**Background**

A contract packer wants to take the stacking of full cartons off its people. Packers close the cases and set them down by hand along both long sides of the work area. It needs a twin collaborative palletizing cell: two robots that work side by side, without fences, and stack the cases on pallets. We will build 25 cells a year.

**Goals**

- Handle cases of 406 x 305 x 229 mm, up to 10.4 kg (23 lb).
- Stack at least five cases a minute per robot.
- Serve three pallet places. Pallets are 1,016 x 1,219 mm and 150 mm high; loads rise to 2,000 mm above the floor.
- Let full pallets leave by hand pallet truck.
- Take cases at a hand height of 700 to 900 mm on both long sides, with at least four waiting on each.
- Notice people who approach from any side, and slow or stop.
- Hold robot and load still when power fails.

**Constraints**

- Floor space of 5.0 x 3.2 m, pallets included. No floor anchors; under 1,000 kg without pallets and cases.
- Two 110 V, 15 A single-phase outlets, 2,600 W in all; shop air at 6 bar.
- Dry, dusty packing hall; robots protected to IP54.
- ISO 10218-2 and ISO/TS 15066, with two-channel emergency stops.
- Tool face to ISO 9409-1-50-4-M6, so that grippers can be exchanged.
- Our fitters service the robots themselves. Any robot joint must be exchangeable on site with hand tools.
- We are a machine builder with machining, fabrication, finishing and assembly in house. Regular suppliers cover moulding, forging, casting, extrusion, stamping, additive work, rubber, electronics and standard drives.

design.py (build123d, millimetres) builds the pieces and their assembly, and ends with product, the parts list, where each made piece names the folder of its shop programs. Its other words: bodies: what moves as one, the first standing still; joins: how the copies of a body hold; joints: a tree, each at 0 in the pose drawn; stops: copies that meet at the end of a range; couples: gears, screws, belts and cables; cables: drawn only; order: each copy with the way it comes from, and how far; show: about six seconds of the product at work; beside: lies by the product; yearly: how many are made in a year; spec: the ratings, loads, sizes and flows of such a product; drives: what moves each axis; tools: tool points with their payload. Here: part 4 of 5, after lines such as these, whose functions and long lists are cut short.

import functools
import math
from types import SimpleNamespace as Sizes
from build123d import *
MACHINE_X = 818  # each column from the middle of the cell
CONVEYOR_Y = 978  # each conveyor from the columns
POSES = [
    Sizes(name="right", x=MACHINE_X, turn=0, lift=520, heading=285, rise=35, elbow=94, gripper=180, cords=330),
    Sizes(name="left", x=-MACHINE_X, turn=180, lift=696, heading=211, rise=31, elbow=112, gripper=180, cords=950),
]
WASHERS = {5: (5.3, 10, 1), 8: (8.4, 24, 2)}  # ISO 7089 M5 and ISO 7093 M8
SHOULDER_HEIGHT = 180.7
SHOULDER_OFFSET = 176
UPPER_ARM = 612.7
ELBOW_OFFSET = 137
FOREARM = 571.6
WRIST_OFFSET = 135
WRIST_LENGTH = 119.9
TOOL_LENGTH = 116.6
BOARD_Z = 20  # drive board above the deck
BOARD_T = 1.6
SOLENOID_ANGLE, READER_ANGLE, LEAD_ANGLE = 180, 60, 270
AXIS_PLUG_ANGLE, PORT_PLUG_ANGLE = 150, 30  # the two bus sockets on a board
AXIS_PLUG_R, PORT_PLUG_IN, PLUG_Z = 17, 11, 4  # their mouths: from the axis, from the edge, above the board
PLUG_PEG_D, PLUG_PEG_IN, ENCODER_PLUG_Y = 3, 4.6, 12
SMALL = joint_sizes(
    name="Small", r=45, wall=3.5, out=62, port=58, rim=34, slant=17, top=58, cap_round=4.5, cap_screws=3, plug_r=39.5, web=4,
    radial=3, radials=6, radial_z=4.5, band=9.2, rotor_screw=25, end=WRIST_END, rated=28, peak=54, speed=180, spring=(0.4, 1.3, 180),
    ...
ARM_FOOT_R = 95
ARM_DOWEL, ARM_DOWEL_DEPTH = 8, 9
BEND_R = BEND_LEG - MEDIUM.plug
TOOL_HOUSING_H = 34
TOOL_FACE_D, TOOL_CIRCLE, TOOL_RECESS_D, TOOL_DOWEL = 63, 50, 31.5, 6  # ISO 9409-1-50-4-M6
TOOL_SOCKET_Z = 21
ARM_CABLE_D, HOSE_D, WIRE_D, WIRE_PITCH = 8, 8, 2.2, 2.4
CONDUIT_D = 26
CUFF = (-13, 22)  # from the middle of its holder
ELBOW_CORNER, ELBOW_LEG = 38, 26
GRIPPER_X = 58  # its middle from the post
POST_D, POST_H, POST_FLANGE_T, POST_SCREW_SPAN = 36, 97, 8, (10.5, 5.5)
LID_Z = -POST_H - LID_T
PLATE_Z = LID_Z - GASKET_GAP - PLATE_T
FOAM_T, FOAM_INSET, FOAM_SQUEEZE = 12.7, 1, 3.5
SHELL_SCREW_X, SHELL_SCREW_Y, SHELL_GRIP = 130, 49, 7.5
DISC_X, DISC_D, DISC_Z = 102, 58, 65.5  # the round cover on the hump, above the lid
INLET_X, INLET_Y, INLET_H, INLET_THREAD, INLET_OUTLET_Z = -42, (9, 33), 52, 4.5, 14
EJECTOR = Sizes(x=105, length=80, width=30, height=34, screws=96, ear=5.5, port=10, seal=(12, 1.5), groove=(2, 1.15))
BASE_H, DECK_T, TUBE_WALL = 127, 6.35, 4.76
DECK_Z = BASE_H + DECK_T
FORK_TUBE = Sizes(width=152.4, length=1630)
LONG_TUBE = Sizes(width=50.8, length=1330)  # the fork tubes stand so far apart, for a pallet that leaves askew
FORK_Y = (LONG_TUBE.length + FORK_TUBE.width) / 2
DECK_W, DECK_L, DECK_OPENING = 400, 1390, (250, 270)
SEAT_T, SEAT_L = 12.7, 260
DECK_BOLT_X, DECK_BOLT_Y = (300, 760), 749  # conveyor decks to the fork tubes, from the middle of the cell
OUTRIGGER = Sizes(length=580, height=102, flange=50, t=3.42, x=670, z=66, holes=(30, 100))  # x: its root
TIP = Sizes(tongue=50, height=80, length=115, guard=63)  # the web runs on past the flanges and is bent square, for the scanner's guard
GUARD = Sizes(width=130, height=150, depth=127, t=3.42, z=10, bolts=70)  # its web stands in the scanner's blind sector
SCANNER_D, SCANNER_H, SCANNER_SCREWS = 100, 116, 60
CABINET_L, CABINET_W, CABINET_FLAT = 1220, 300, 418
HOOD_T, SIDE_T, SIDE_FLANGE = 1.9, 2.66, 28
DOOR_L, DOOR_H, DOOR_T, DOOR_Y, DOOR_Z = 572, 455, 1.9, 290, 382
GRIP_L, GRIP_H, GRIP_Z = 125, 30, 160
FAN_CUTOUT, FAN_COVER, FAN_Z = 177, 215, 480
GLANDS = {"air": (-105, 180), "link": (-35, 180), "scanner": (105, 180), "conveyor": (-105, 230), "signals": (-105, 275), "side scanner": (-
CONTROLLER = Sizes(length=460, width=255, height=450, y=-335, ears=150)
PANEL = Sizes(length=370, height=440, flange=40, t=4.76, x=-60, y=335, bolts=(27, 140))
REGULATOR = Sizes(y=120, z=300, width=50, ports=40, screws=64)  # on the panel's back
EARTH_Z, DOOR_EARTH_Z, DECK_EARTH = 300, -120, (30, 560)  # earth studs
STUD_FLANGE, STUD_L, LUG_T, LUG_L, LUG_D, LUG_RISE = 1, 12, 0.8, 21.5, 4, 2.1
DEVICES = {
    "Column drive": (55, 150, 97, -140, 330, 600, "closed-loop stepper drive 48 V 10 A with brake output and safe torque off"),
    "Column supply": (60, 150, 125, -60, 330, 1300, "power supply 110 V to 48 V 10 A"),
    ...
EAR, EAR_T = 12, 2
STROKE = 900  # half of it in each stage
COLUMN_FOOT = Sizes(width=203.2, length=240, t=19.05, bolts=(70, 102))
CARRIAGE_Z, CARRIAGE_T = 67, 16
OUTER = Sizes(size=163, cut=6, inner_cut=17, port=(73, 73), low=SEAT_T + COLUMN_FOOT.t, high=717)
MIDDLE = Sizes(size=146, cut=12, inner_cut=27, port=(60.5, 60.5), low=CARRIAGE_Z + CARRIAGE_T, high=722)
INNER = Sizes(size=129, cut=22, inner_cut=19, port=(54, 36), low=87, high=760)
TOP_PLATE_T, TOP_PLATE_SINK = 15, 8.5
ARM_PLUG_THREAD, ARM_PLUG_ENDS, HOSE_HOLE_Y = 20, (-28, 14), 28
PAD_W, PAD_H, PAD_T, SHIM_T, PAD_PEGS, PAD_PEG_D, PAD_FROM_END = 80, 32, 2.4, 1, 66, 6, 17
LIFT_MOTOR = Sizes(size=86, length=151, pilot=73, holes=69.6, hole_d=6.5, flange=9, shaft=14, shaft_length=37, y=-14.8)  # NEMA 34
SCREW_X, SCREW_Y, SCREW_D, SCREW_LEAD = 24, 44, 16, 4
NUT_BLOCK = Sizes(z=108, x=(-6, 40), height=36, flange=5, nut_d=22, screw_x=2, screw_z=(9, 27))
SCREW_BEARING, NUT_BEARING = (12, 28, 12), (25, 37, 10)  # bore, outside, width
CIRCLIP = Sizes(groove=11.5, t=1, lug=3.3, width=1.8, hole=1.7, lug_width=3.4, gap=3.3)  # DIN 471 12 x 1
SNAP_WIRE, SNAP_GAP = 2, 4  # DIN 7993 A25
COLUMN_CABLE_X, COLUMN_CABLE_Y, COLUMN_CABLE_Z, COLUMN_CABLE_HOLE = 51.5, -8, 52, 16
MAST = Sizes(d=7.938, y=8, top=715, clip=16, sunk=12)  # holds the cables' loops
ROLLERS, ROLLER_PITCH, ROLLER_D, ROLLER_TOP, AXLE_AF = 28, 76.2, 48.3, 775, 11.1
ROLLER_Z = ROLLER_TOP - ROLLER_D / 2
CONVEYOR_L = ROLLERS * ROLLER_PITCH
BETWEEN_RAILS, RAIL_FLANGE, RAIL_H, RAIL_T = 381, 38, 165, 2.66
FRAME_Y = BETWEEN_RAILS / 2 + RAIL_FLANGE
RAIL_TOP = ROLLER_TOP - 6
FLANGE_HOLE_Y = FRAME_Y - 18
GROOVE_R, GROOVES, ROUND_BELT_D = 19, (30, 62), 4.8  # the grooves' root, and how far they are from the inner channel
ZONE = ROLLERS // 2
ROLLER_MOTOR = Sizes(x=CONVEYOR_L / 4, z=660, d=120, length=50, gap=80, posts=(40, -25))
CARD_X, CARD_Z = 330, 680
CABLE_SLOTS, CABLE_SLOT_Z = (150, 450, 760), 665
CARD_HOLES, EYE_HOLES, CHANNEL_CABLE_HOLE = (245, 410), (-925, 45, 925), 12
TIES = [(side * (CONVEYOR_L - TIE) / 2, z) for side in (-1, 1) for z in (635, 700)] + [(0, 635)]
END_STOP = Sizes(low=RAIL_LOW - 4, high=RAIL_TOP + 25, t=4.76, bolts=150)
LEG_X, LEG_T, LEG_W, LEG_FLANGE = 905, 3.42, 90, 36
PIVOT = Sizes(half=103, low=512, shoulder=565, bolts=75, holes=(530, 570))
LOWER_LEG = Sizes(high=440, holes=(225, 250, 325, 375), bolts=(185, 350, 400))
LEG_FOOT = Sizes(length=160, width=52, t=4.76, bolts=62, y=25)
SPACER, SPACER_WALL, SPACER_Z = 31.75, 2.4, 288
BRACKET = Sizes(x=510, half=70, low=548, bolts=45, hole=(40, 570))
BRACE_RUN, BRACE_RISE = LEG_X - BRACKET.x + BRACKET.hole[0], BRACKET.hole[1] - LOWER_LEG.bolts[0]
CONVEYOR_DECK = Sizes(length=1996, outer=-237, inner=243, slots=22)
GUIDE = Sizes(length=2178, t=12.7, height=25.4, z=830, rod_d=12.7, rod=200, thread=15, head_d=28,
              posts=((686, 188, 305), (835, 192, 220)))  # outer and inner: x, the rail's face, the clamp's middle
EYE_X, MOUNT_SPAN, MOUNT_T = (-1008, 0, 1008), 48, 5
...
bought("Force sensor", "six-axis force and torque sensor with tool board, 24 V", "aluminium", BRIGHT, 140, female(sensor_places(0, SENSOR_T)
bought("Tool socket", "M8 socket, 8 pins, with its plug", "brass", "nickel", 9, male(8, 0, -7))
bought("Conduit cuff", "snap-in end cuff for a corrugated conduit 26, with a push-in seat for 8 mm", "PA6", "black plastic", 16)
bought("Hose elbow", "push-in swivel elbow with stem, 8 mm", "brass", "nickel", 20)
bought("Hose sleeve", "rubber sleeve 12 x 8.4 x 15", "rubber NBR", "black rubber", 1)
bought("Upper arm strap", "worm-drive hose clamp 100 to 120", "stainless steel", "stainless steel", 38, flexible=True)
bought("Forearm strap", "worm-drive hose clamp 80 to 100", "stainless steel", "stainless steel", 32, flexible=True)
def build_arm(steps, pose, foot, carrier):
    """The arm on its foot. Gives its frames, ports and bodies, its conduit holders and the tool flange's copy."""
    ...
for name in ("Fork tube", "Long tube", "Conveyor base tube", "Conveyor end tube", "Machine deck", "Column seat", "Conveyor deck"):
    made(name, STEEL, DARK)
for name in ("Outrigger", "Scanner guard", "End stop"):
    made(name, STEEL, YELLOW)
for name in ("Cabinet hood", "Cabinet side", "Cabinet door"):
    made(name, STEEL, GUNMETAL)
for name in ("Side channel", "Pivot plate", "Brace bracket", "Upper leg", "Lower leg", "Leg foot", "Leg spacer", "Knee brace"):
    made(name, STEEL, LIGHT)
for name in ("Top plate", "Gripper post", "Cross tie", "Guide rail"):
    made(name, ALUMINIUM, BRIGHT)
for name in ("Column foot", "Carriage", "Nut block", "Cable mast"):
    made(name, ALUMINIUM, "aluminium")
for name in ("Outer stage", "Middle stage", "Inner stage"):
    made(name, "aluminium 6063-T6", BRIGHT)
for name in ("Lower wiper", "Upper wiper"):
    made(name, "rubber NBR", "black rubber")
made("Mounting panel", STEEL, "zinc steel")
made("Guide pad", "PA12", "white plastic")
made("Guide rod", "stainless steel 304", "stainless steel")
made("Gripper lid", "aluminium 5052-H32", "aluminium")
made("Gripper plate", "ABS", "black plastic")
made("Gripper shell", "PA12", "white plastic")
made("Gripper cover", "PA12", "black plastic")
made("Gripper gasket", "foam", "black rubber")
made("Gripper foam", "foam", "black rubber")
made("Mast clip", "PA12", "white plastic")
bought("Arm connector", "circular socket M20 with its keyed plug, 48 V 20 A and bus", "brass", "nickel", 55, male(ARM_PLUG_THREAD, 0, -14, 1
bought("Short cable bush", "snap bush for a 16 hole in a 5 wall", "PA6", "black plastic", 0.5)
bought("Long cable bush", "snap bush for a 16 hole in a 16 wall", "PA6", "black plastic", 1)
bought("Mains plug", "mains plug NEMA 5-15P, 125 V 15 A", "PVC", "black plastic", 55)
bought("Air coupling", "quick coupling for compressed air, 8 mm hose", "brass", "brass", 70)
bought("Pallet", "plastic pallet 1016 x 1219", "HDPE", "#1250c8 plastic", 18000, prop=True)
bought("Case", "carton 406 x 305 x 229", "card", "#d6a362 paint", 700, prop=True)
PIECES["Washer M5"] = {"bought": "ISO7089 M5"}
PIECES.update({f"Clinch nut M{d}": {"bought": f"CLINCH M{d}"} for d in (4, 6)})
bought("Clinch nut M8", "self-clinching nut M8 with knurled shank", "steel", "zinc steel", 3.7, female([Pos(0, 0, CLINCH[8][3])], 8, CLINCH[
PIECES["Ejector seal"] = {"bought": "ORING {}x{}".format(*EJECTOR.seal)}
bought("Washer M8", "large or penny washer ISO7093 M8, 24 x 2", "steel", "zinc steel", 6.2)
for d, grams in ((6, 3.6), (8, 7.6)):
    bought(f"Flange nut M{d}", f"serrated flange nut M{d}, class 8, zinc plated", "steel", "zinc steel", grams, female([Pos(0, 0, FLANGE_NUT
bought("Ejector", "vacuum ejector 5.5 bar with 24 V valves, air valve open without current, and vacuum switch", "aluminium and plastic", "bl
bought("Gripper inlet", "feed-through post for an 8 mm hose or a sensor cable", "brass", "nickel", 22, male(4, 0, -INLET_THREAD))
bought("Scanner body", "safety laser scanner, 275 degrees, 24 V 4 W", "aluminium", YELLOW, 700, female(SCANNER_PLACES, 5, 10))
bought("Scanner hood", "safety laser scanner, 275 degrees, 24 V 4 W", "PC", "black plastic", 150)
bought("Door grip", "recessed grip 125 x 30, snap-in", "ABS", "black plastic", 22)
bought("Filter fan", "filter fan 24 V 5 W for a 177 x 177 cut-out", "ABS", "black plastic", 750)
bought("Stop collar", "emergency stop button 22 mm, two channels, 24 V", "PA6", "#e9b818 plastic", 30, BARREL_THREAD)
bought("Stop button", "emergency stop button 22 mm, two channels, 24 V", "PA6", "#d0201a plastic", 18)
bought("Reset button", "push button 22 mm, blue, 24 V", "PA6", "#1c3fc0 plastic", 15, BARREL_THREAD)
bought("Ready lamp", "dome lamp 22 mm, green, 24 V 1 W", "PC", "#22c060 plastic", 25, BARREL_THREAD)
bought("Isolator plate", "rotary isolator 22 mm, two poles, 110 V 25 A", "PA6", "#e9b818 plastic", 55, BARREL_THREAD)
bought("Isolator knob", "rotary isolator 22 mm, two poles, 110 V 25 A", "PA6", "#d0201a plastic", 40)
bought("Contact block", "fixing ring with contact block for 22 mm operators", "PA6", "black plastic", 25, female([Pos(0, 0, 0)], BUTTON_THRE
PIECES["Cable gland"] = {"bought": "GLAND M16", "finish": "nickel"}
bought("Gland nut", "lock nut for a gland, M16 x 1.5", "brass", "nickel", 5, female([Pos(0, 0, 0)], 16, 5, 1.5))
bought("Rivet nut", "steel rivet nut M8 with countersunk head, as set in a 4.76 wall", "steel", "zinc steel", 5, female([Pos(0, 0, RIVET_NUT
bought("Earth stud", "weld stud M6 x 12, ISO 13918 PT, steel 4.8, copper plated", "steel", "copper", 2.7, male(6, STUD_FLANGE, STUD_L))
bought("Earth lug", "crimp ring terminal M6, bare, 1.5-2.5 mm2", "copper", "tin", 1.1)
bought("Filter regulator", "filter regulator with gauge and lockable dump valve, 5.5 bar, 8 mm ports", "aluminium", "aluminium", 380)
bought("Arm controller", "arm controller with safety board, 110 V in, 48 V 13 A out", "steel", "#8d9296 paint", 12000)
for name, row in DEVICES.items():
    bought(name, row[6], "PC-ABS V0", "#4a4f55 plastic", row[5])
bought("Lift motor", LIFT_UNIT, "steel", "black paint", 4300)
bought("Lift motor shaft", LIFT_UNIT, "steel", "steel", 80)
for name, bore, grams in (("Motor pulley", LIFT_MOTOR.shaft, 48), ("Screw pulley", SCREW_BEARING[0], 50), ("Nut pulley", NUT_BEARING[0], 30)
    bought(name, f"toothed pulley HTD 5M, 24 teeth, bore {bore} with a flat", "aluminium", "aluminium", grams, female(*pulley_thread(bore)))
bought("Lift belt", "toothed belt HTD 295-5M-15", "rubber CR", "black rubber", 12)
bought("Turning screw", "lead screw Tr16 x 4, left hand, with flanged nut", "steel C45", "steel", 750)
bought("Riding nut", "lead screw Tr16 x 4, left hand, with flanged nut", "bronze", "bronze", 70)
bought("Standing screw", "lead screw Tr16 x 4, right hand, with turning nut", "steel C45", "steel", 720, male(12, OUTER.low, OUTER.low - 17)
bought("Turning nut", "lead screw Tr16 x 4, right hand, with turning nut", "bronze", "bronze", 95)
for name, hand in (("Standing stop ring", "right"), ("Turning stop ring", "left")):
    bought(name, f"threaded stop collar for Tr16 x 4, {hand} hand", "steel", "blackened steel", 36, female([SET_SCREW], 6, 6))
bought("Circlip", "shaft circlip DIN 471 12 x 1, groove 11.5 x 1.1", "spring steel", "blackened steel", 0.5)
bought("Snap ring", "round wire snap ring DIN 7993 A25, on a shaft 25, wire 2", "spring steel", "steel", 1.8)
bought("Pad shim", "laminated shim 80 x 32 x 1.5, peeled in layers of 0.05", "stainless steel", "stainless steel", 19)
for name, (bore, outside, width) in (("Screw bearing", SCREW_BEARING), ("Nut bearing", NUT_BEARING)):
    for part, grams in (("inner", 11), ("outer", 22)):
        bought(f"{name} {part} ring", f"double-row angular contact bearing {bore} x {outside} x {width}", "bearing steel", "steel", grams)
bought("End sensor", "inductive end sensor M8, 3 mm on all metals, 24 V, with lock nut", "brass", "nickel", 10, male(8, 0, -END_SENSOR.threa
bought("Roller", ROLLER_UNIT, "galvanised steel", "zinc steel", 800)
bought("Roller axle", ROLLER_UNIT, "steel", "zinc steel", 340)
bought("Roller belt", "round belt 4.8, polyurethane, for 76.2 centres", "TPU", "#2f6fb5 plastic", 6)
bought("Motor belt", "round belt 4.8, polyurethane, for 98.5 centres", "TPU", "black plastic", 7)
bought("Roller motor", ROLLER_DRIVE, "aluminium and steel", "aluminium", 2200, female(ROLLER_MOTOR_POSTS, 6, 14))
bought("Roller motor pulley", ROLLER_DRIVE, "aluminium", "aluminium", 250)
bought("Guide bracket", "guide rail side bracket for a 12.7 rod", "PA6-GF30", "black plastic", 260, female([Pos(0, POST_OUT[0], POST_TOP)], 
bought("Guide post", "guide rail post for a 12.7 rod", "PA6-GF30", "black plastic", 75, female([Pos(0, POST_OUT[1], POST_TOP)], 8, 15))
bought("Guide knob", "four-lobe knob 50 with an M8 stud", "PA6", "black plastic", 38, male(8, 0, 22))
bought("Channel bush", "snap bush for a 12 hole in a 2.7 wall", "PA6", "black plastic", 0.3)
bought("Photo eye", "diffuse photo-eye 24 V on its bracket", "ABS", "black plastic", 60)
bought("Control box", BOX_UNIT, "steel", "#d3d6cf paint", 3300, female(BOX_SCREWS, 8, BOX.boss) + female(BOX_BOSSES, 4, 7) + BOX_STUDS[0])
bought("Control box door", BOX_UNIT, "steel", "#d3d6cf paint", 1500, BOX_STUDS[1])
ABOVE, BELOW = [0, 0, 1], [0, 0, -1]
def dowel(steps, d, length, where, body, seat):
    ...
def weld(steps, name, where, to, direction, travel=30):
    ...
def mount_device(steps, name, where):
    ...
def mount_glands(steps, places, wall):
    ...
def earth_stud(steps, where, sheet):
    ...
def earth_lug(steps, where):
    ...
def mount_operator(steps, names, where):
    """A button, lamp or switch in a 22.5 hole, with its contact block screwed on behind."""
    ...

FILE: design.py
def build_gripper(steps, name, arm):
    tool, body = arm.tool, arm.link[-1]
    dowel(steps, TOOL_DOWEL, 12, tool * Pos(TOOL_CIRCLE / 2, 0, 6) * FLIP, body, arm.flange)
    put(steps, "Gripper post", tool, body, BELOW, 20)
    screws(steps, "Cap screw", 6, 16, within(tool, tool_bolt_places(-POST_FLANGE_T)), body)
    top = []
    put(top, "Gripper lid", tool, body)
    put(top, "Ejector seal", tool * Pos(EJECTOR.x, 0, EJECTOR.groove[1] / 2 - POST_H), body, ABOVE, 10)
    put(top, "Ejector", tool * Pos(EJECTOR.x, 0, -POST_H), body, ABOVE, 10)
    screws(top, "Cap screw", 4, 10, within(tool, at_level(EJECTOR_SCREWS, EJECTOR.ear - POST_H)), body)
    shell = put(top, "Gripper shell", tool, body, ABOVE, 60)
    screws(top, "Cap screw", 4, 12, within(tool, at_level(SHELL_SCREWS, SHELL_GRIP - POST_H)), body)
    step(top, [place("Gripper inlet", p, body) for p in within(tool, at_level(INLETS, -POST_H))], ABOVE, 45)
    JOINS.append([put(top, "Gripper cover", tool * Pos(DISC_X, 0, DISC_Z - POST_H), body, ABOVE, 10), shell, "glue"])
    put_group(steps, f"{name} gripper top", top, BELOW, 80)
    screws(steps, "Countersunk screw", 4, 12, within(tool, POST_SCREW_PLACES), body)
    put(steps, "Gripper gasket", tool, body, BELOW, 20)
    put_all(steps, "Washer M5", [p * FLIP for p in within(tool, at_level(PLATE_SCREWS, LID_Z))], body)
    plate = put(steps, "Gripper plate", tool, body, BELOW, 20)
    screws(steps, "Button screw", 4, 20, [p * FLIP for p in within(tool, at_level(PLATE_SCREWS, PLATE_Z))], body)
    JOINS.append([put(steps, "Gripper foam", tool, body, BELOW, 10), plate, "glue"])


DECK_STUD = Pos(*DECK_EARTH, DECK_Z - STUD_FLANGE) * Rot(0, 0, -90)  # a bolt of its own, on a masked spot
SIDE_STUD = facing("-x", CABINET_W / 2 - SIDE_T, 0, EARTH_Z) * Rot(0, 0, 180)
DOOR_STUD = Pos(0, DOOR_EARTH_Z, 0) * FLIP * Rot(0, 0, 90)


def build_base(name, site):
    steps = []
    across = [site * Pos(side * (DECK_W - LONG_TUBE.width) / 2, 0, BASE_H / 2) * Rot(0, 0, 90 * side) for side in (-1, 1)]
    seat = put(steps, "Column seat", site)
    longs = [weld(steps, "Long tube", where, [seat], way(site, side, 0, 0)) for where, side in zip(across, (-1, 1))]
    forks = [weld(steps, "Fork tube", site * Rot(0, 0, turn) * Pos(0, FORK_Y, BASE_H / 2), longs, way(site * Rot(0, 0, turn), 0, 1, 0)) for turn in (0, 180)]
    weld(steps, "Machine deck", site * Pos(0, 0, BASE_H), longs + forks, ABOVE)
    put(steps, "Earth lug", site * DECK_STUD * Pos(0, 0, STUD_FLANGE), "frame", ABOVE, 10)
    screws(steps, "Hexagon bolt", 6, 8, [site * DECK_STUD * Pos(0, 0, STUD_FLANGE + LUG_T)])
    for end, fork in zip((1, -1), forks):  # the collar that forms behind the tube's wall is left out
        places = [site * Pos(x - MACHINE_X, end * DECK_BOLT_Y, BASE_H) for x in DECK_BOLT_X]
        JOINS.extend([nut, fork, "crimp"] for nut in put_all(steps, "Rivet nut", places, travel=20))
    put_group(ORDER, f"{name} base", steps, ABOVE if PLACES["Machine deck"][1:] else None)


def build_column(pose, site):
    """Gives the frames of the carriage, the inner and the outer stage, and the bodies of the middle and the inner stage."""
    steps, drive, half = [], [], pose.lift / 2
    low, high = f"{pose.name} middle stage", f"{pose.name} inner stage"
    motor_body, screw_body, nut_body = (f"{pose.name} lift {part}" for part in ("motor", "screw", "nut"))
    carriage, inner = site * Pos(0, 0, CARRIAGE_Z + half), site * Pos(0, 0, INNER.low + pose.lift)
    middle, outer = site * Pos(0, 0, MIDDLE.low + half), site * Pos(0, 0, OUTER.low)
    at_motor, at_screw, at_nut = within(carriage, at_level(PULLEYS, 0))
    standing_place, riding_place = site * Pos(-SCREW_X, SCREW_Y, 0), inner * Pos(SCREW_X, SCREW_Y, NUT_BLOCK.z - INNER.low)

    def bearing(name, where, body, direction):
        rings = [place(f"{name} inner ring", where, body), place(f"{name} outer ring", where, low)]
        step(drive, rings, direction, 20)
        JOINS.append([rings[1], plate, "glue"])
        return rings[0]

    def collar(where, body):
        copy = put(steps, "Standing stop ring" if body == "frame" else "Turning stop ring", where, body, ABOVE, 560)
        screws(steps, "Set screw", 6, 6, [where * SET_SCREW], body)
        return copy

    def pads(into, size, frame, at_top, body, tube):
        """Two pegs carry each; contact adhesive keeps it in place while the stages are slid together."""
        for where in within(frame, pad_places(size, at_top)):
            shim = put(into, "Pad shim", where, body, way(where, z=-1), 7)
            JOINS.extend([[shim, tube, "glue"], [put(into, "Guide pad", where * Pos(0, 0, -SHIM_T), body, way(where, z=-1), 7), shim, "glue"]])

    def bushes(into, name, places, body, wall):
        JOINS.extend([put(into, name, where, body, way(where), 20), wall, "snap"] for where in places)

    plate = put(drive, "Carriage", carriage, low)
    bushes(drive, "Long cable bush", [carriage * p * FLIP for p in at_level(CARRIAGE_CABLES, 0)], low, plate)
    screw_race = bearing("Screw bearing", at_screw * Pos(0, 0, CARRIAGE_T - SCREW_BEARING[2]), screw_body, ABOVE)
    nut_race = bearing("Nut bearing", at_nut, nut_body, BELOW)
    turning = put(drive, "Turning screw", at_screw, screw_body, ABOVE, 45)
    nut = put(drive, "Turning nut", at_nut, nut_body, BELOW, 25)
    JOINS.append([put(drive, "Circlip", at_screw * Pos(0, 0, CARRIAGE_T - SCREW_BEARING[2] - CIRCLIP.t), screw_body, BELOW, 30), turning, "snap"])
    JOINS.append([put(drive, "Snap ring", at_nut * Pos(0, 0, NUT_BEARING[2] + SNAP_WIRE / 2), nut_body, ABOVE, 10), nut, "snap"])
    motor, shaft = place("Lift motor", at_motor * Pos(0, 0, CARRIAGE_T), low), place("Lift motor shaft", at_motor, motor_body)
    step(drive, [motor, shaft], ABOVE, 45)
    put_all(drive, "Washer M5", within(carriage, at_level(MOTOR_SCREWS, CARRIAGE_T + LIFT_MOTOR.flange)), low)
    screws(drive, "Cap screw", 5, 20, within(carriage, at_level(MOTOR_SCREWS, CARRIAGE_T + LIFT_MOTOR.flange + WASHERS[5][2])), low)
    wheels, belted = [], []  # the three pulleys slide on together, with the belt round them
    for name, where, body, bore in (("Nut pulley", at_nut, nut_body, NUT_BEARING[0]), ("Screw pulley", at_screw, screw_body, SCREW_BEARING[0]),
                                    ("Motor pulley", at_motor, motor_body, LIFT_MOTOR.shaft)):
        wheels.insert(0, put(belted, name, where, body, BELOW if wheels else None, 25))
        screws(belted, "Set screw", 4, PULLEY_SCREW, [where * pulley_screw_place(bore, PULLEY_SCREW)], body)
    belt = put(belted, "Lift belt", carriage, low, in_place="wound")
    put_group(drive, f"{pose.name} lift pulleys", belted, BELOW, 25)
    JOINS.extend([[screw_race, turning, "press"], [nut_race, nut, "press"]])

    foot = put(steps, "Column foot", site * Pos(0, 0, SEAT_T))
    standing = put(steps, "Standing screw", standing_place, "frame", ABOVE, 20)
    lower_stops = [collar(standing_place * Pos(0, 0, STANDING_COLLARS[0]), "frame")]
    put_group(steps, f"{pose.name} lift drive", drive, ABOVE, 560)
    lower_stops.append(collar(standing_place * Pos(0, 0, STANDING_COLLARS[1]), "frame"))
    upper_stops = [collar(at_screw * Pos(0, 0, TURNING_COLLARS[0]), screw_body)]
    riding = put(steps, "Riding nut", riding_place, high, ABOVE, 550)
    JOINS.append([put(steps, "Nut block", inner * Pos(0, 0, NUT_BLOCK.z - INNER.low + NUT_BLOCK.flange), high, ABOVE, 550), riding, "glue"])
    upper_stops.append(collar(at_screw * Pos(0, 0, TURNING_COLLARS[1]), screw_body))
    for where in within(site, at_level(MAST_POINTS, 0)):
        mast = put(steps, "Cable mast", where * Pos(0, 0, MAST_LOW), "frame", ABOVE, MAST.top)
        JOINS.extend([[mast, foot, "glue"], [put(steps, "Mast clip", where * Pos(0, 0, MAST.top), "frame", ABOVE, 20), mast, "glue"]])
    tube = put(steps, "Inner stage", inner, high, ABOVE, 400)
    screws(steps, "Countersunk screw", 6, 16, within(inner, NUT_BLOCK_SCREWS), high)
    pads(steps, INNER, inner, False, high, tube)
    for size, name, frame, body, wipe in ((MIDDLE, "Middle stage", middle, low, "Upper wiper"), (OUTER, "Outer stage", outer, "frame", "Lower wiper")):
        sleeve = []
        tube = put(sleeve, name, frame, body)
        pads(sleeve, size, frame, True, body, tube)
        if size is OUTER:
            bushes(sleeve, "Short cable bush", within(outer, CABLE_ENTRIES), body, tube)
        JOINS.append([put(sleeve, wipe, frame * Pos(0, 0, size.high - size.low), body, ABOVE, 10), tube, "glue"])
        put_group(steps, f"{pose.name} {name.lower()} with pads", sleeve, ABOVE, 1500)
        if size is MIDDLE:
            PIECES["Cap screw M8x30"] = {"bought": "ISO4762 M8x30"}
            for where in port_places(MIDDLE):  # they come in from the side, under the carriage
                step(steps, [place("Cap screw M8x30", carriage * where, low)], path=[[0, 0, -60], [100 * v for v in way(site, where.position.X, 0, 0)]])
            pads(steps, MIDDLE, middle, False, low, tube)
    screws(steps, "Countersunk screw", 8, 35, within(site * Pos(0, 0, SEAT_T), port_places(OUTER)))
    put_group(ORDER, f"{pose.name} column", steps, ABOVE, 150)
    screws(ORDER, "Cap screw", 10, 30, within(site, at_level(corners(*COLUMN_FOOT.bolts), OUTER.low)))
    put_all(ORDER, "End sensor", within(outer, END_SENSORS))

    lift, follower, reach = f"{pose.name} lift", f"{pose.name} lift, upper stage", [-half, STROKE / 2 - half]
    JOINTS.append({"name": lift, "type": "slide", "on": "frame", "moves": low, "at": point(middle), "axis": ABOVE, "range": reach})
    JOINTS.append({"name": follower, "type": "slide", "on": low, "moves": high, "at": point(inner), "axis": ABOVE, "range": reach})
    for body, where in ((motor_body, at_motor), (screw_body, at_screw), (nut_body, at_nut)):
        JOINTS.append({"name": body, "type": "hinge", "on": low, "moves": body, "at": point(where), "axis": ABOVE})
    COUPLES.extend([{"follows": nut_body, "drive": lift, "ratio": 360 / SCREW_LEAD, "between": [nut, standing], "unit": True},
                    {"follows": motor_body, "drive": nut_body, "between": [wheels[0], wheels[2]], "belt": belt},
                    {"follows": screw_body, "drive": motor_body, "between": [wheels[1], wheels[0]], "belt": belt},
                    {"follows": follower, "drive": screw_body, "ratio": SCREW_LEAD / 360, "between": [riding, turning], "unit": True}])
    for joint, mover, rings in ((lift, nut, lower_stops), (follower, riding, upper_stops)):
        STOPS.extend({"joint": joint, "at": end, "between": [mover, stop]} for end, stop in zip(reach, rings))
    DRIVES.append({"joint": lift, "by": [motor, shaft], "rated": 3000, "peak": 4400, "speed": 40, "brake": True})
    return Sizes(carriage=carriage, inner=inner, outer=outer, low=low, high=high)


def build_cabinet(pose, site):
    deck = site * Pos(0, 0, DECK_Z)
    put(ORDER, "Arm controller", deck, "frame", ABOVE, 20)
    screws(ORDER, "Hexagon bolt", 6, 10, within(deck, at_level(CONTROLLER_BOLTS, 4)))
    steps, panel = [], deck * Pos(PANEL.x, PANEL.y, 0)
    put(steps, "Mounting panel", panel)
    for name, where in PANEL_DEVICES.items():
        mount_device(steps, name, panel * where)
    put(steps, "Filter regulator", panel * REGULATOR_PLACE, "frame", way(panel * REGULATOR_PLACE), 15)
    screws(steps, "Cap screw", 4, 8, within(panel * REGULATOR_PLACE, at_level(REGULATOR_SCREWS, EAR_T)))
    put_group(ORDER, f"{pose.name} panel", steps, ABOVE, 20)
    screws(ORDER, "Hexagon bolt", 6, 12, within(deck, at_level(PANEL_BOLTS, PANEL.t)))

    steps, sides = [], [site, site * Rot(0, 0, 180)]
    hood = put(steps, "Cabinet hood", site)
    for n, side in enumerate(sides):
        wall, sheet = clinched("Cabinet side", side, SIDE_NUTS, SIDE_T)
        earth_stud(wall, side * SIDE_STUD, sheet)
        put_group(steps, f"{pose.name} cabinet side {n + 1}", wall, way(side, 1, 0, 0), 30)
        JOINS.append([sheet, hood, "weld"])
    mount_operator(steps, ["Stop collar", "Stop button"], site * STOP_PLACE)
    mount_operator(steps, ["Ready lamp"], site * LAMP_PLACE)
    for where in within(site, RESET_PLACES):
        mount_operator(steps, ["Reset button"], where)
    JOINS.append([put(steps, "Filter fan", site * FAN_PLACE, "frame", way(site * FAN_PLACE), 60), hood, "snap"])
    mount_glands(steps, within(site, GLAND_PLACES), HOOD_T)
    put_group(ORDER, f"{pose.name} cabinet", steps, ABOVE, 1400)
    screws(ORDER, "Hexagon bolt", 6, 10, within(deck, at_level(SIDE_BOLTS, SIDE_T)))
    for n, where in enumerate(side * door for side in sides for door in DOOR_PLACES):
        steps = []
        door = put(steps, "Cabinet door", where)
        earth_stud(steps, where * DOOR_STUD, door)
        JOINS.append([put(steps, "Door grip", where * Pos(0, GRIP_Z, DOOR_T), "frame", way(where), 20), door, "snap"])
        put_group(ORDER, f"{pose.name} door {n + 1}", steps, way(where), 20)
        screws(ORDER, "Button screw", 6, 10, within(where, at_level(DOOR_SCREWS, DOOR_T)))


def build_outrigger(pose):
    """At the back of the cell, reaching out along the outer pallet; the scanner looks outward from its tip."""
    side = math.copysign(1, pose.x)
    beam = Pos(pose.x + side * OUTRIGGER.x, FORK_Y + FORK_TUBE.width / 2, OUTRIGGER.z)
    put(ORDER, "Outrigger", beam * Rot(0, 90 - 90 * side, 0), "frame", [0, 1, 0], 20)
    root = [beam * facing("+y", side * x, OUTRIGGER.t, 0) for x in OUTRIGGER.holes]
    screws(ORDER, "Hexagon bolt", 8, 20, root)
    inside = [place("Flange nut M8", where * Pos(0, 0, -OUTRIGGER.t - TUBE_WALL) * FLIP) for where in root]
    step(ORDER, inside, path=[[0, -15, 0], [side * 140, 0, 0]])  # by the fork tube's open end
    guard = beam * Pos(side * OUTRIGGER.length, -TIP.guard, GUARD.z + GUARD.height / 2 - OUTRIGGER.z) * Rot(0, 0, -90 * side)
    scanner, steps = guard * Pos(0, SCANNER_Y, GUARD.t - GUARD.height / 2), []
    put(steps, "Scanner guard", guard)
    screws(steps, "Hexagon bolt", 8, 16, within(guard, GUARD_BOLTS))
    step(steps, [place("Scanner body", scanner), place("Scanner hood", scanner)], [side, 0, 0], 130)
    screws(steps, "Button screw", 5, 10, within(scanner * Pos(0, 0, -GUARD.t), SCANNER_PLACES))
    put_group(ORDER, f"{pose.name} scanner", steps, [side, 0, 0], 20)
    nuts(ORDER, 8, within(guard, GUARD_BOLTS), GUARD.t + OUTRIGGER.t)
    return scanner


def build_stand(pose):
    site = Pos(pose.x, 0, 0) * Rot(0, 0, pose.turn)
    build_base(pose.name, site)
    column = build_column(pose, site)
    build_cabinet(pose, site)
    return Sizes(pose=pose, site=site, column=column, scanner=build_outrigger(pose))


def mount_arm(machine):
    pose, body = machine.pose, machine.column.high
    top = Pos(pose.x, 0, INNER.high + pose.lift)
    plate = put(ORDER, "Top plate", top, body, ABOVE, 20)
    screws(ORDER, "Cap screw", 8, 25, within(top, at_level(corners(*INNER.port), TOP_PLATE_T - TOP_PLATE_SINK)), body)
    for where in within(top, arm_dowel_places(TOP_PLATE_T - 12)):
        dowel(ORDER, ARM_DOWEL, 20, where, body, plate)
    JOINS.append([put(ORDER, "Hose sleeve", top * Pos(0, HOSE_HOLE_Y, TOP_PLATE_T), body, ABOVE, 20), plate, "glue"])
    put(ORDER, "Arm connector", top * Pos(0, 0, TOP_PLATE_T), body, ABOVE, 30)
    machine.arm = build_arm(ORDER, pose, top * Pos(0, 0, TOP_PLATE_T), body)
    build_gripper(ORDER, pose.name, machine.arm)

def build_conveyor(name, site):
    d, steps, inward = CONVEYOR_DECK, [], way(site, 0, 1, 0)
    tubes = [put(steps, "Conveyor base tube", site * Pos(0, BASE_TUBE_Y, BASE_H / 2))]
    tubes += [weld(steps, "Conveyor end tube", site * Pos(side * LEG_X, d.outer + LONG_TUBE.width + END_TUBE_L / 2, BASE_H / 2) * Rot(0, 0, 90), tubes[:1], inward) for side in (-1, 1)]
    weld(steps, "Conveyor deck", site * Pos(0, 0, BASE_H), tubes, ABOVE)
    rivets = put_all(steps, "Rivet nut", within(site * Pos(0, BASE_TUBE_Y, BASE_H / 2), SIDE_RIVET_PLACES), travel=20)
    JOINS.extend([nut, tubes[0], "crimp"] for nut in rivets)
    guard, scanner, outward = site * SIDE_GUARD, site * SIDE_SCANNER, way(site, 0, -1, 0)
    put(steps, "Scanner guard", guard, "frame", outward, 20)
    screws(steps, "Hexagon bolt", 8, 20, within(guard, GUARD_BOLTS))
    step(steps, [place("Scanner body", scanner), place("Scanner hood", scanner)], outward, 130)
    screws(steps, "Button screw", 5, 10, within(scanner * Pos(0, 0, -GUARD.t), SCANNER_PLACES))
    put_group(ORDER, f"{name} conveyor base", steps, ABOVE, 20)
    put_all(ORDER, "Washer M8", within(site, at_level(DECK_BOLTS, DECK_Z)))
    screws(ORDER, "Hexagon bolt", 8, 25, within(site, at_level(DECK_BOLTS, DECK_Z + WASHERS[8][2])))

    whole, sides, hangers = [], [site, site * Rot(0, 0, 180)], []

    def tie_bolts(side):
        screws(whole, "Hexagon bolt", 8, 20, within(side, on_web(TIES)))

    def channel(side, seats, bushes, direction):
        its_steps, sheet = clinched("Side channel", side, seats, RAIL_T)
        JOINS.extend([copy, sheet, "snap"] for copy in put_all(its_steps, "Channel bush", within(side, bushes)))
        put_group(whole, f"{sheet} with nuts", its_steps, direction, 20)

    mounts = CHANNEL_NUTS[0][1]  # the last four are the inner guide's
    channel(site, [(6, mounts[-4:]), CHANNEL_NUTS[1]], CARD_BUSHES, None)
    step(whole, [place("Cross tie", site * Pos(x, 0, z)) for x, z in TIES], way(site, 0, -1, 0), 20)
    tie_bolts(site)
    along = [site * facing("+y", x, 0, ROLLER_Z) for x in ROLLER_X]
    bodies = [f"{name} roller {k + 1}" for k in range(ROLLERS)]
    rollers = []
    for where, body in zip(along, bodies):
        rollers.append(place("Roller", where, body))
        step(whole, [rollers[-1], place("Roller axle", where)], way(site, 0, -1, 0), 20)
        JOINTS.append({"name": body, "type": "hinge", "on": "frame", "moves": body, "at": point(where), "axis": inward})
    for zone, end in enumerate((-1, 1)):
        x, body, first = end * ROLLER_MOTOR.x, f"{name} conveyor zone {zone + 1}", zone * ZONE
        where = site * facing("+y", x, 0, ROLLER_MOTOR.z)
        motor, wheel = place("Roller motor", where), place("Roller motor pulley", where, body)
        step(whole, [motor, wheel], way(site, 0, -1, 0), 20)
        screws(whole, "Hexagon bolt", 6, 12, within(site, on_web(motor_post_points(x))))
        JOINTS.append({"name": body, "type": "hinge", "on": "frame", "moves": body, "at": point(where), "axis": inward})
        DRIVES.append({"joint": body, "by": [motor, wheel], "rated": 1.7, "peak": 3.4, "speed": 1520})  # 0.64 m a second
        for k, outward, groove in ((first + ZONE // 2 - 1, -1, 1), (first + ZONE // 2, 1, 0)):
            tilt = math.degrees(math.atan2(ROLLER_Z - ROLLER_MOTOR.z, ROLLER_X[k] - x))
            between = site * facing("-y", (x + ROLLER_X[k]) / 2, WEB_Y - GROOVES[groove], (ROLLER_Z + ROLLER_MOTOR.z) / 2) * Rot(0, 0, tilt)
            COUPLES.append({"follows": bodies[k], "drive": body, "between": [rollers[k], wheel], "belt": put(whole, "Motor belt", between, in_place="wound")})
            for n in range(ZONE // 2 - 1):
                a, b = k + outward * n, k + outward * (n + 1)
                between = site * facing("-y", (ROLLER_X[a] + ROLLER_X[b]) / 2, WEB_Y - GROOVES[(groove + n + 1) % 2], ROLLER_Z)
                COUPLES.append({"follows": bodies[b], "drive": bodies[a], "between": [rollers[b], rollers[a]], "belt": put(whole, "Roller belt", between, in_place="wound")})
    channel(sides[1], [(6, mounts[:-4])], EYE_BUSHES, way(site, 0, -1, 0))
    tie_bolts(sides[1])

    for end in (-1, 1):
        legs, steps = [side * Pos(turn * end * LEG_X, -FRAME_Y, 0) for side, turn in zip(sides, (1, -1))], []
        spacer = put(steps, "Leg spacer", site * Pos(end * LEG_X, 0, SPACER_Z) * Rot(0, 0, 90))
        for leg, turn in zip(legs, (end, -end)):
            lower = put_clinched(steps, "Lower leg", leg, LOWER_LEG_NUTS, LEG_T, way(leg, 0, -1, 0), 45)
            JOINS.append([lower, spacer, "weld"])
            weld(steps, "Leg foot", leg * Pos(0, LEG_FOOT.y, DECK_Z), [lower], BELOW)
            hangers.append((leg, turn))
        for leg in legs:
            put_clinched(steps, "Upper leg", leg, UPPER_LEG_NUTS, LEG_T, ABOVE, 120)
            screws(steps, "Hexagon bolt", 8, 12, within(leg, on_leg(LEG_T, LOWER_LEG.bolts[1:])))
            put_clinched(steps, "Pivot plate", leg, PIVOT_NUTS, LEG_T, ABOVE, 90)
            screws(steps, "Hexagon bolt", 8, 12, within(leg, on_leg(0, PIVOT.holes)))
        put_group(whole, f"{name} conveyor legs {end + 1}", steps, BELOW, 20)
    for leg, turn in hangers:
        bracket = leg * Pos(-turn * (LEG_X - BRACKET.x), 0, 0)
        hung = within(leg, hanger_places(PIVOT.bolts)) + within(bracket, hanger_places(BRACKET.bolts))
        low = LOWER_LEG.bolts[0]
        brace = leg * facing("-y", -turn * BRACE_RUN / 2, 2 * LEG_T, low + BRACE_RISE / 2) * Rot(0, 0, math.degrees(math.atan2(BRACE_RISE, -turn * BRACE_RUN)))
        put_clinched(whole, "Knee brace", brace, BRACE_NUTS, LEG_T, way(brace), 15)
        put_clinched(whole, "Brace bracket", bracket, BRACKET_NUTS, LEG_T, way(brace), 40)
        screws(whole, "Hexagon bolt", 8, 12, [p * Pos(0, 0, RAIL_T) for p in hung])
        screws(whole, "Hexagon bolt", 8, 12, within(leg, on_leg(LEG_T, [low]) + on_leg(0, [low + BRACE_RISE], -turn * BRACE_RUN)))
    for side in sides:
        where = side * Location(Plane((CONVEYOR_L / 2, 0, 0), x_dir=(0, 1, 0), z_dir=(1, 0, 0)))
        put(whole, "End stop", where, "frame", way(where), 10)
        screws(whole, "Hexagon bolt", 8, 20, within(where, at_level(END_STOP_BOLTS, END_STOP.t)))
    for where in within(site, CARD_PLACES):
        mount_device(whole, "Motor card", where)

    def stand(piece, where):
        put(whole, piece, where, "frame", ABOVE, 10)
        screws(whole, "Button screw", 6, 12, [where * Pos(side * MOUNT_SPAN / 2, 0, MOUNT_T) for side in (-1, 1)])

    for x in EYE_X:
        stand("Photo eye", sides[1] * Pos(x, FLANGE_HOLE_Y, RAIL_TOP))
    for which, (side, holder) in enumerate(zip(sides[::-1], ("Guide bracket", "Guide post"))):
        x, face, clamp_y = GUIDE.posts[which]
        for end in (-1, 1):
            stand(holder, side * Pos(end * x, FLANGE_HOLE_Y, RAIL_TOP))
            put(whole, "Guide rod", side * facing("+y", end * x, face + GUIDE.t, GUIDE.z), "frame", way(side, 0, 1, 0), 135)
            put(whole, "Guide knob", side * Pos(end * x, clamp_y, GUIDE.z + GUIDE.rod_d / 2), "frame", ABOVE, 20)
        rail = side * Pos(0, face, GUIDE.z)
        put(whole, "Guide rail", rail, "frame", ABOVE, 30)
        screws(whole, "Countersunk screw", 6, 25, within(rail, guide_screw_places(which)))

    steps = []
    put(steps, "Control box", site)
    for unit, where in BOX_DEVICES.items():
        mount_device(steps, unit, site * where)
    mount_glands(steps, within(site, BOX_ENTRIES), BOX.wall)
    earth_lug(steps, site * BOX_EARTH)
    door = []
    put(door, "Control box door", site)
    earth_lug(door, site * BOX_DOOR_EARTH)
    mount_operator(door, ["Isolator plate", "Isolator knob"], site * ISOLATOR_PLACE)
    put_group(steps, f"{name} box door", door, way(site, 0, -1, 0), 40)
    put_group(whole, f"{name} control box", steps, BELOW, 20)
    screws(whole, "Hexagon bolt", 8, 12, [site * p * Pos(0, 0, RAIL_T) for p in BOX_SCREWS])
    put_group(ORDER, f"{name} conveyor", whole, ABOVE, 20)
    screws(ORDER, "Hexagon bolt", 6, 12, within(site, at_level(LEG_BOLTS, LEG_LOW)))


# ---------------------------------------------------------------- cables and hoses
BLACK, GREY_CABLE, RED, WHITE, GREEN, ORANGE = "black rubber", "#8a8d90 plastic", "#c0281e plastic", "white plastic", "#5da03a plastic", "#e07a1e plastic"
WORLD = Location()


def wire_joint(j, frame, body):
    """Motor, brake and encoder leads, up to the sockets under the board."""
    e, board = j.end, j.deck + BOARD_Z
    cable(4, ORANGE, (body, frame * Rot(0, 0, LEAD_ANGLE), (j.lead_r, 0, j.stack + j.motor.stack + j.motor.winding), (j.lead_r, 0, j.deck + 3),
                      (e.motor_plug_r, 0, board - 4), (e.motor_plug_r, 0, board)))
    for y, colour in ((-1, RED), (1, BLACK)):
        cable(1.4, colour, (body, frame * foot_frame(j, SOLENOID_ANGLE), (0, y, 11), (0, y, BOARD_Z)))
    cable(1.6, GREY_CABLE, (body, frame * foot_frame(j, READER_ANGLE), (0, 5, 9), (0, ENCODER_PLUG_Y, 9), (0, ENCODER_PLUG_Y, BOARD_Z)))


def wire_arm(arm):
    """Plus, minus and the bus pair go from board to board, and through every hollow axis on the way."""
    for j, frame, body in zip(arm.sizes, arm.frames, arm.housed):
        wire_joint(j, frame, body)
    for y, colour in ((-WIRE_PITCH, RED), (0, WHITE), (WIRE_PITCH, BLACK)):
        def from_axis(k):
            j, z = arm.sizes[k], arm.sizes[k].deck + BOARD_Z + BOARD_T + PLUG_Z
            legs = [(arm.housed[k], arm.frames[k] * Rot(0, 0, AXIS_PLUG_ANGLE), (AXIS_PLUG_R, y, z), (0, y, z))]
            return legs + [(arm.driven[k], arm.ports[k], (0, y, 2 - j.plug))] * (k in (0, 2, 5))

        def from_port(k):
            j, z = arm.sizes[k], arm.sizes[k].deck + BOARD_Z + BOARD_T + PLUG_Z
            drop = max(j.end.board_r, j.motor.d / 2 + j.wall) + 4.5
            return [(arm.housed[k], arm.frames[k] * Rot(0, 0, PORT_PLUG_ANGLE), (j.end.board_r - PORT_PLUG_IN, y, z), (drop, y, z)),
                    (arm.housed[k], arm.frames[k], (drop - 0.7, y, 0), (drop + 12, y, 0))]

        def back(legs):
            return [(body, frame, *ats[::-1]) for body, frame, *ats in legs[::-1]]

        for legs in (from_axis(0) + [(arm.link[0], arm.foot, (0, y, ARM_PLUG_ENDS[1]))],
                     from_port(0) + back(from_axis(1)),
                     from_port(1) + back(from_port(2)),
                     from_axis(2) + [(arm.link[3], arm.bend, (0, y, 0, BEND_R - 10))] + back(from_port(3)),
                     from_axis(3) + back(from_port(4)),
                     from_axis(4) + back(from_port(5)),
                     from_axis(5) + [(arm.link[6], arm.tool_port, (0, y, 4 - TOOL_HOUSING_H))]):
            cable(WIRE_D, colour, *legs)
    stub = 4 - TOOL_HOUSING_H
    cable(1.6, GREY_CABLE, (arm.link[6], arm.tool_port, (0, -6, stub), (0, -6, -TOOL_SOCKET_Z), (0, 7 - SMALL.port_r, -TOOL_SOCKET_Z)))


def dress_arm(arm):
    """The conduit, the air hose in it and beyond it, and the gripper's cable."""
    (first, second, third, last), tool, hand = arm.holders, arm.tool, arm.link[6]
    over_elbow = (second.body, second.eye, (0, 0, 0), (0, 0, 30), (36, 0, 160)), (third.body, third.eye, (30, 10, -130), (0, 0, -30), (0, 0, 0))
    cable(CONDUIT_D, BLACK, (first.body, first.eye, (0, 0, -CUFF[0])), *over_elbow, (last.body, last.eye, (0, 0, CUFF[0])), radius=110)
    cable(HOSE_D, BLACK, (first.body, first.eye, (0, 0, -CUFF[1])), *over_elbow, (last.body, last.eye, (0, 0, 5)), radius=110)
    (sensor_x, sensor_y), (air_x, air_y), top = *INLETS, INLET_H - POST_H
    cable(HOSE_D, BLACK, (hand, tool, (air_x, air_y, top), (air_x, air_y, 0, 60)),
          (arm.link[5], arm.wrist, (-35, 85, -35), (-60, 70, 100), (-170, -30, 170), (-90, -130, 110), (-70, 0, 75)),
          (last.body, arm.hose_elbow, (90, 0, ELBOW_CORNER), (ELBOW_LEG, 0, ELBOW_CORNER)), radius=70)
    socket = TOOL_LENGTH - SMALL.out - TOOL_SOCKET_Z
    cable(4, BLACK, (hand, tool, (0, -SMALL.port_r - 18, socket), (0, -88, socket), (-72, -66, socket), (-72, 0, 10), (sensor_x, sensor_y, -22), (sensor_x, sensor_y, top)), radius=22)
    for d, x, y, lane, end in ((6, air_x, air_y, air_y, 10), (3, sensor_x, sensor_y, 24, 0)):  # under the shell
        z = INLET_OUTLET_Z - POST_H
        cable(d, BLACK, (hand, tool, (x + 6, y, z), (x + 12, y, z), (-15, lane, z), (18, lane, z), (48, end, z), (EJECTOR.x - EJECTOR.length / 2, end, z)))


def terminal(name, across=0, up=0):
    """A point on the terminal strip of a unit on the mounting panel."""
    depth, y, z = DEVICES[name][2:5]
    return PANEL.x + depth, PANEL.y + y + across, DECK_Z + z + up


def to_terminal(lane, end):
    return (lane, *end[1:]), end


def through_gland(name, outside):
    """From so far outside a gland to just inside it."""
    x, z = GLANDS[name]
    return (x, CABINET_L / 2 + outside, z), (x, CABINET_L / 2 - 50, z)


def lug(stud, straight):
    """The end of the lug on an earth stud, and a point so far on."""
    return [point(stud, LUG_L + x, 0, STUD_FLANGE + LUG_RISE) for x in (0, straight)]


def wire_cabinet(machine):
    """Inside the cabinet."""
    def run(d, colour, *corners_on_the_way):
        cable(d, colour, ("frame", machine.site, *corners_on_the_way))

    for d, colour, lane, start, end in (
            (6, BLACK, 90, terminal("Terminal block", -42), terminal("Breaker", 0, -7)),
            (6, BLACK, 98, terminal("Terminal block", -34), terminal("Breaker", 0, 7)),
            (6, BLACK, 106, terminal("Terminal block", -26), terminal("Column supply", 0, -14)),
            (6, BLACK, 90, terminal("Terminal block", -18), terminal("Control supply", 0, -12)),
            (6, RED, 90, terminal("Column supply", 0, 14), terminal("Column drive", 10, 16)),
            (4, RED, 82, terminal("Control supply", -7, 4), terminal("Safety relay", 8, 10)),
            (4, RED, 114, terminal("Control supply", 7, 4), terminal("Terminal block", 14)),
            (4, GREY_CABLE, 76, terminal("Safety relay", -8, 10), terminal("Column drive", 10, -16)),
            (4, GREY_CABLE, 80, terminal("Safety relay", 8), terminal("Terminal block", -48))):
        run(d, colour, *to_terminal(lane, start)[::-1], *to_terminal(lane, end))
    c = CONTROLLER
    face, roof = c.y + c.length / 2, DECK_Z + c.height
    for d, colour, lane, end in ((6, BLACK, 120, terminal("Terminal block", -10)), (4, GREY_CABLE, 113, terminal("Safety relay", -8)), (4, GREY_CABLE, 106, terminal("Column drive", 10)),
                                 (4, GREY_CABLE, 113, terminal("Terminal block", -3, -5))):
        run(d, colour, (lane, face, end[2]), *to_terminal(lane, end))
    # Earth: from the terminal block's bar to the base and to the welded cabinet, and from the cabinet to each door with slack to set it down.
    run(2.8, GREEN, *lug(DECK_STUD, 15), (DECK_EARTH[0], 500, 230), *to_terminal(DECK_EARTH[0], terminal("Terminal block", 51, -4)))
    run(2.8, GREEN, *lug(SIDE_STUD, 15), (134, 0, 225), (134, 380, 225), *to_terminal(134, terminal("Terminal block", 45, 4)))
    for side in (WORLD, Rot(0, 0, 180)):
        for door, end in zip(DOOR_PLACES, (-1, 1)):
            cable(2.8, GREEN, ("frame", machine.site * side, *lug(door * DOOR_STUD, 12), (139, end * DOOR_Y, 175), (139, end * 30, 175), *lug(SIDE_STUD, 15)[::-1]))
    for side, colour in ((-1.5, RED), (1.5, BLACK)):
        run(2.2, colour, (60, CABINET_L / 2 - 30, FAN_Z + side), (90, CABINET_L / 2 - 30, FAN_Z + side), *to_terminal(90, terminal("Control supply", 0, 14 + side)))
        for where in (*RESET_PLACES, LAMP_PLACE):
            x, y, z = point(where, side, 14, -19)
            ahead = point(where, side, 38 if where is LAMP_PLACE else 70, -19)
            run(2.2, colour, (x, y, z), ahead, (x, ahead[1] + 70, ahead[2]), (x, ahead[1] + 70, roof))
    run(4, ORANGE, point(STOP_PLACE, 14, 0, -26), point(STOP_PLACE, 127, 0, -26), (127, 100, 620), *to_terminal(127, terminal("Safety relay", 0, 10)))
    for k, sensor in enumerate(END_SENSORS):
        x, y, z = point(Pos(0, 0, OUTER.low) * sensor, 0, 0, 28)
        run(2.8, GREY_CABLE, (x, y, z), (x + 11, y, z), (x + 11, y, 400 + 80 * k), *to_terminal(x + 11, terminal("Column drive", -10, 16 * k)))


def wire_column(machine):
    """Each line climbs a mast and hangs in a loop that moves with the middle stage."""
    site, column, arm = machine.site, machine.column, machine.arm
    x, y, z, crest, sag = COLUMN_CABLE_X, COLUMN_CABLE_Y, COLUMN_CABLE_Z - 2.6, INNER.high - 10, CARRIAGE_T + LIFT_MOTOR.length + 12
    bend = 28.5

    def loop(side):
        return (("frame", site, (side * x, y + 2.6, z), (side * x, y + 2.6, crest), (side * 12, -52, crest)), (column.low, column.carriage, (side * 12, -52, sag), (side * 22, 6, sag), (side * 22, 6, sag + 120)))

    cable(ARM_CABLE_D, BLACK, ("frame", site, (x, -122, DECK_Z + 45), (x, -122, z)), *loop(1),
          (column.high, arm.foot, (0, 0, -100), (0, 0, ARM_PLUG_ENDS[0])), radius=bend)
    ports = Pos(PANEL.x, PANEL.y, DECK_Z) * REGULATOR_PLACE * Pos(0, 0, REGULATOR.ports)
    cable(HOSE_D, BLACK, ("frame", site, *cord_on_floor(machine, "Air coupling", 12, 715, machine.pose.cords - 70), *through_gland("air", 105), (-105, 525, 180),
                          point(ports, -70), point(ports, -REGULATOR.width / 2)), radius=bend)
    cable(HOSE_D, BLACK, ("frame", site, point(ports, REGULATOR.width / 2), point(ports, 90), (-105, 130, 180), (-105, -30, 180), (-105, -122, 125), (-x, -122, z, bend)), *loop(-1),
          (column.high, arm.foot, (0, HOSE_HOLE_Y, -100), (0, HOSE_HOLE_Y, 45), (0, ARM_FOOT_R, 45), (0, 200, 45, 130)),
          (arm.link[1], arm.frames[0], (10, -290, 30, 130), (220, -210, 150, 130)), (arm.link[2], arm.holders[0].eye, (0, 0, -70, 130), (0, 0, -CUFF[1])), radius=bend)
    cable(5, ORANGE, ("frame", site, *to_terminal(97, terminal("Column drive", -10, -16))[::-1], (97, 60, 160), (97, -110, 110), (x, -110, z + 6.7), (x, y - 4.1, z + 6.7), (x, y - 4.1, crest), (10, -25, crest)),
          (column.low, column.carriage, (10, -25, CARRIAGE_T + LIFT_MOTOR.length)))


def cord_on_floor(machine, end, r, lane, out):
    """Lays a cord's end on the floor, and gives the corners from there onto the fork tube."""
    over = min(out, FORK_TUBE.length / 2 - 130)
    put(ORDER, end, machine.site * facing("-y", out + 230, 980, r), "frame", ABOVE, 40)
    return [(out + 230, 980, r), (out + 230, 1180, 5, 110), (out, 1180, 5, 110), (over + 40, 900, 5), (over + 40, 840, BASE_H + 22), (over, lane, BASE_H + 5), (200, lane, DECK_Z + 5)]


def wire_machine(machine):
    wire_arm(machine.arm)
    dress_arm(machine.arm)
    wire_cabinet(machine)
    wire_column(machine)
    site, side = machine.site, math.copysign(1, machine.pose.x)
    along = [(190, 672, DECK_Z + 4), (190, -672, DECK_Z + 4)] if machine.pose.turn else [(200, 672, DECK_Z + 4)]
    root, channel = machine.pose.x + side * (OUTRIGGER.x - 60), TIP.guard + OUTRIGGER.flange / 2  # the scanner's cable lies in the outrigger
    y, z = point(machine.scanner, -side * channel, 0, 30)[1:]
    cable(6, GREY_CABLE, ("frame", site, *to_terminal(105, terminal("Safety relay", 8, -10))[::-1], *through_gland("scanner", 64)[::-1], *along),
          ("frame", WORLD, (root, 672, DECK_Z + 4), (root, y, DECK_Z + 4), (root, y, z)), ("frame", machine.scanner, (-side * channel, 0, 30), (-side * SCANNER_D / 2, 0, 30)))


def wire_twins(first, second):
    """The two machines share their stop circuits and their conveyors' signals."""
    inside = (*to_terminal(80, terminal("Terminal block", 22))[::-1], (80, 540, 215), *through_gland("link", 67)[::-1])
    cable(6, GREY_CABLE, ("frame", first.site, *inside, (-190, 677, DECK_Z + 4), (-190, -677, DECK_Z + 4)), ("frame", second.site, (-150, 677, DECK_Z + 4), *inside[::-1]))


def wire_conveyor(site, machine):
    entries, z, slot_z = list(BOX.entries), BOX.entry_z, CABLE_SLOT_Z
    strip, supply, breaker = (point(BOX_DEVICES[name], z=DEVICES[name][2]) for name in ("Terminal block", "Conveyor supply", "Breaker"))
    switch = point(ISOLATOR_PLACE, z=-HOOD_T - 34)

    def pole(k, ahead, up=0):
        """From so far in front onto the terminal block."""
        return (strip[0] + 8 * k - 44, ahead, strip[2] + up), (strip[0] + 8 * k - 44, strip[1], strip[2] + up)

    def to_strip(k, behind):
        return (entries[k], behind, z), (entries[k], -170, z), *pole(k + 1, -170)

    def from_cabinet(gland, lane, across):
        return "frame", machine.site, *to_terminal(lane, terminal("Terminal block", across))[::-1], (lane, CABINET_L / 2 - 50, GLANDS[gland][1]), *through_gland(gland, 90)[::-1]

    # The mains come in by the isolator and the breaker, so that the isolator cuts off the whole machine
    cable(8, BLACK, ("frame", machine.site, *cord_on_floor(machine, "Mains plug", 17, 692, machine.pose.cords), (-130, 692, DECK_Z + 5)),
          ("frame", site, (-660, 90, DECK_Z + 4), (entries[0], -25, DECK_Z + 4), (entries[0], -25, z), (entries[0], -150, z), (switch[0] - 5, -150, switch[2]), (switch[0] - 5, *switch[1:])))
    cable(8, BLACK, from_cabinet("conveyor", 50, 30), ("frame", site, (-690, 150, DECK_Z + 4), (entries[1], -10, DECK_Z + 4), *to_strip(1, -10)))
    cable(6, GREY_CABLE, from_cabinet("signals", 62, 4), ("frame", site, (-670, 170, DECK_Z + 4), (entries[2], 5, DECK_Z + 4), *to_strip(2, 5)))
    # The side scanner's cable crosses the deck and comes down beside the guard, where the base tube ends the scanner's view anyway
    cable(6, GREY_CABLE, ("frame", machine.site, *to_terminal(115, terminal("Safety relay", 0, -13))[::-1], (115, 470, 240), (115, CABINET_L / 2 - 50, GLANDS["side scanner"][1]),
                          *through_gland("side scanner", 90)[::-1]),
          ("frame", site, (-650, 200, DECK_Z + 4), (-80, 60, DECK_Z + 5), (-80, CONVEYOR_DECK.outer - 20, DECK_Z + 5)),
          ("frame", site * SIDE_SCANNER, (80, 20 - SCANNER_Y, 30), (80, 0, 30), (SCANNER_D / 2, 0, 30)))
    for d, colour, way_in_box in (
            (6, BLACK, [(switch[0] + 14, switch[1] - 10, switch[2]), (switch[0] + 80, switch[1] - 10, switch[2]), (breaker[0], -205, breaker[2] + 7), (breaker[0], breaker[1], breaker[2] + 7)]),
            (6, BLACK, [(breaker[0], breaker[1], breaker[2] - 7), (breaker[0], -195, breaker[2] - 7), *pole(9, -195)]),
            (5, BLACK, [(supply[0] - 6, supply[1], supply[2]), (supply[0] - 6, -226, supply[2]), *pole(10, -226)]),
            (5, RED, [(supply[0] + 6, supply[1], supply[2] - 10), (supply[0] + 6, -226, supply[2] - 10), *pole(11, -218)]),
            (2.8, GREEN, [*lug(BOX_EARTH, 15), (BOX.x - 113, -170, BOX_Z - 70), *pole(0, -170, 3)]),
            (2.8, GREEN, [*lug(BOX_DOOR_EARTH, 15), (BOX.x - 90, -190, BOX_Z - 95), *pole(0, -175, -3)])):
        cable(d, colour, ("frame", site, *way_in_box))
    lane, card, m = WEB_Y + RAIL_T + 16, DEVICES["Motor card"][0] / 2, ROLLER_MOTOR
    for k, side in ((3, -1), (6, 1)):
        near, far = (side * x for x in CARD_HOLES)
        cable(4, BLACK, ("frame", site, (side * (CARD_X - card), lane, slot_z), (near, lane, slot_z), (near, 90, slot_z), (near, 90, z + 30), *to_strip(k, 20 + 5 * k)))
        cable(4, ORANGE, ("frame", site, (side * (CARD_X + card), lane, slot_z), (far, lane, slot_z), (far, 95, m.z), (side * (m.x - m.d / 2), 95, m.z)))
    for k, x, hole in zip((4, 5, 7), EYE_X, EYE_HOLES):
        tail, eye_z, toward = -FLANGE_HOLE_Y - 39, RAIL_TOP + 18, math.copysign(20, hole - x)
        cable(4, BLACK, ("frame", site, (x, tail, eye_z), (x, tail - 18, eye_z), (x, tail - 18, slot_z + 25), (x + toward, tail - 8, slot_z), (hole, tail + 15, slot_z), (hole, -120, slot_z),
                         (hole, 25 - 8 * k, z + 40), *to_strip(k, 25 - 8 * k)))


# ---------------------------------------------------------------- the cell
CONVEYORS = {"back": Pos(0, CONVEYOR_Y, 0) * Rot(0, 0, 180), "front": Pos(0, -CONVEYOR_Y, 0)}
MACHINES = [build_stand(pose) for pose in POSES]
for name, site in CONVEYORS.items():
    build_conveyor(name, site)
for machine, site in zip(MACHINES, CONVEYORS.values()):
    mount_arm(machine)
    wire_machine(machine)
    wire_conveyor(site, machine)
wire_twins(*MACHINES)
for x in PALLET.x:
    put(ORDER, "Pallet", Pos(x, 0, 0), "frame", ABOVE, 150)
for machine in MACHINES:
    put(ORDER, "Case", machine.arm.tool * Pos(GRIPPER_X, 0, PLATE_Z - FOAM_T + FOAM_SQUEEZE), machine.arm.link[-1], BELOW, 10)


# ---------------------------------------------------------------- the work
def reach(pose, x, y, floor, lift, gripper, tilt=0):
    """Joint values that put the middle of the case's underside at (x, y, floor), with the gripper at that heading."""
    off_x, off_y = polar(GRIPPER_X, gripper)
    x, y, side = x - off_x - pose.x, y - off_y, SHOULDER_OFFSET - ELBOW_OFFSET + WRIST_OFFSET
    out = math.sqrt(x * x + y * y - side * side) - WRIST_LENGTH
    up = floor + CASE[2] + FOAM_T - FOAM_SQUEEZE - PLATE_Z + TOOL_LENGTH - (INNER.high + lift + TOP_PLATE_T + SHOULDER_HEIGHT)
    span = math.hypot(out, up)
    base = (math.degrees(math.atan2(y, x) + math.asin(side / math.hypot(x, y))) - pose.heading + 180) % 360 - 180
    shoulder = math.degrees(math.atan2(up, out) + math.acos((UPPER_ARM ** 2 + span ** 2 - FOREARM ** 2) / (2 * UPPER_ARM * span))) - pose.rise
    elbow = math.degrees(math.acos((UPPER_ARM ** 2 + FOREARM ** 2 - span ** 2) / (2 * UPPER_ARM * FOREARM))) - pose.elbow
    values = {"lift": (lift - pose.lift) / 2, "base axis": base, "shoulder axis": shoulder, "elbow axis": elbow, "wrist 1 axis": shoulder + elbow,
              "wrist 2 axis": tilt, "wrist 3 axis": gripper - pose.gripper - base}
    return {f"{pose.name} {joint}": round(value, 1) for joint, value in values.items()}


PICK = (CONVEYOR_L / 2 - CASE[0] / 2 - 6, 8 - CONVEYOR_Y)
WORK = [(1.2, (*PICK, ROLLER_TOP + 2, 440, 180), (-1800, -100, 1050, 604, 180)),
        (1.2, (*PICK, 990, 500, 180, 8), (-1650, 200, 900, 512, 140, -8)),
        (2.0, (1330, -330, 950, 440, 270), (-1400, 380, 600, 356, 90)),
        (1.6, (1330, -330, PALLET.height + 2, 320, 270), (-1400, 380, PALLET.height + 2, 232, 90))]
SHOW = [{"move": {**reach(POSES[0], *right), **reach(POSES[1], *left),
                  **{f"{name} conveyor zone {zone}": 900 * (n + 1) for name in CONVEYORS for zone in (1, 2)}}, "seconds": seconds}
        for n, (seconds, right, left) in enumerate(WORK)]


def copies(name, piece):
    return [where * piece for where in PLACES[name]]


if __name__ == "__main__":
    assembly = Compound(children=[
        *copies("Column seat", make_column_seat()),  # Column seat
        *copies("Long tube", make_long_tube()),  # Long tube
        *copies("Fork tube", make_fork_tube()),  # Fork tube
        *copies("Machine deck", make_machine_deck()),  # Machine deck
        *copies("Earth lug", make_earth_lug()),  # Earth lug
        *copies("Hexagon bolt M6x8", make_hexagon_bolt(6, 8)),  # Hexagon bolt M6x8
        *copies("Rivet nut", make_rivet_nut()),  # Rivet nut
        *copies("Carriage", make_carriage()),  # Carriage
        *copies("Long cable bush", make_long_cable_bush()),  # Long cable bush
        *copies("Screw bearing inner ring", make_screw_bearing_inner_ring()),  # Screw bearing inner ring
        *copies("Screw bearing outer ring", make_screw_bearing_outer_ring()),  # Screw bearing outer ring
        *copies("Nut bearing inner ring", make_nut_bearing_inner_ring()),  # Nut bearing inner ring
        *copies("Nut bearing outer ring", make_nut_bearing_outer_ring()),  # Nut bearing outer ring
        *copies("Turning screw", make_turning_screw()),  # Turning screw
        *copies("Turning nut", make_turning_nut()),  # Turning nut
        *copies("Circlip", make_circlip()),  # Circlip
        *copies("Snap ring", make_snap_ring()),  # Snap ring
        *copies("Lift motor", make_lift_motor()),  # Lift motor
        *copies("Lift motor shaft", make_lift_motor_shaft()),  # Lift motor shaft
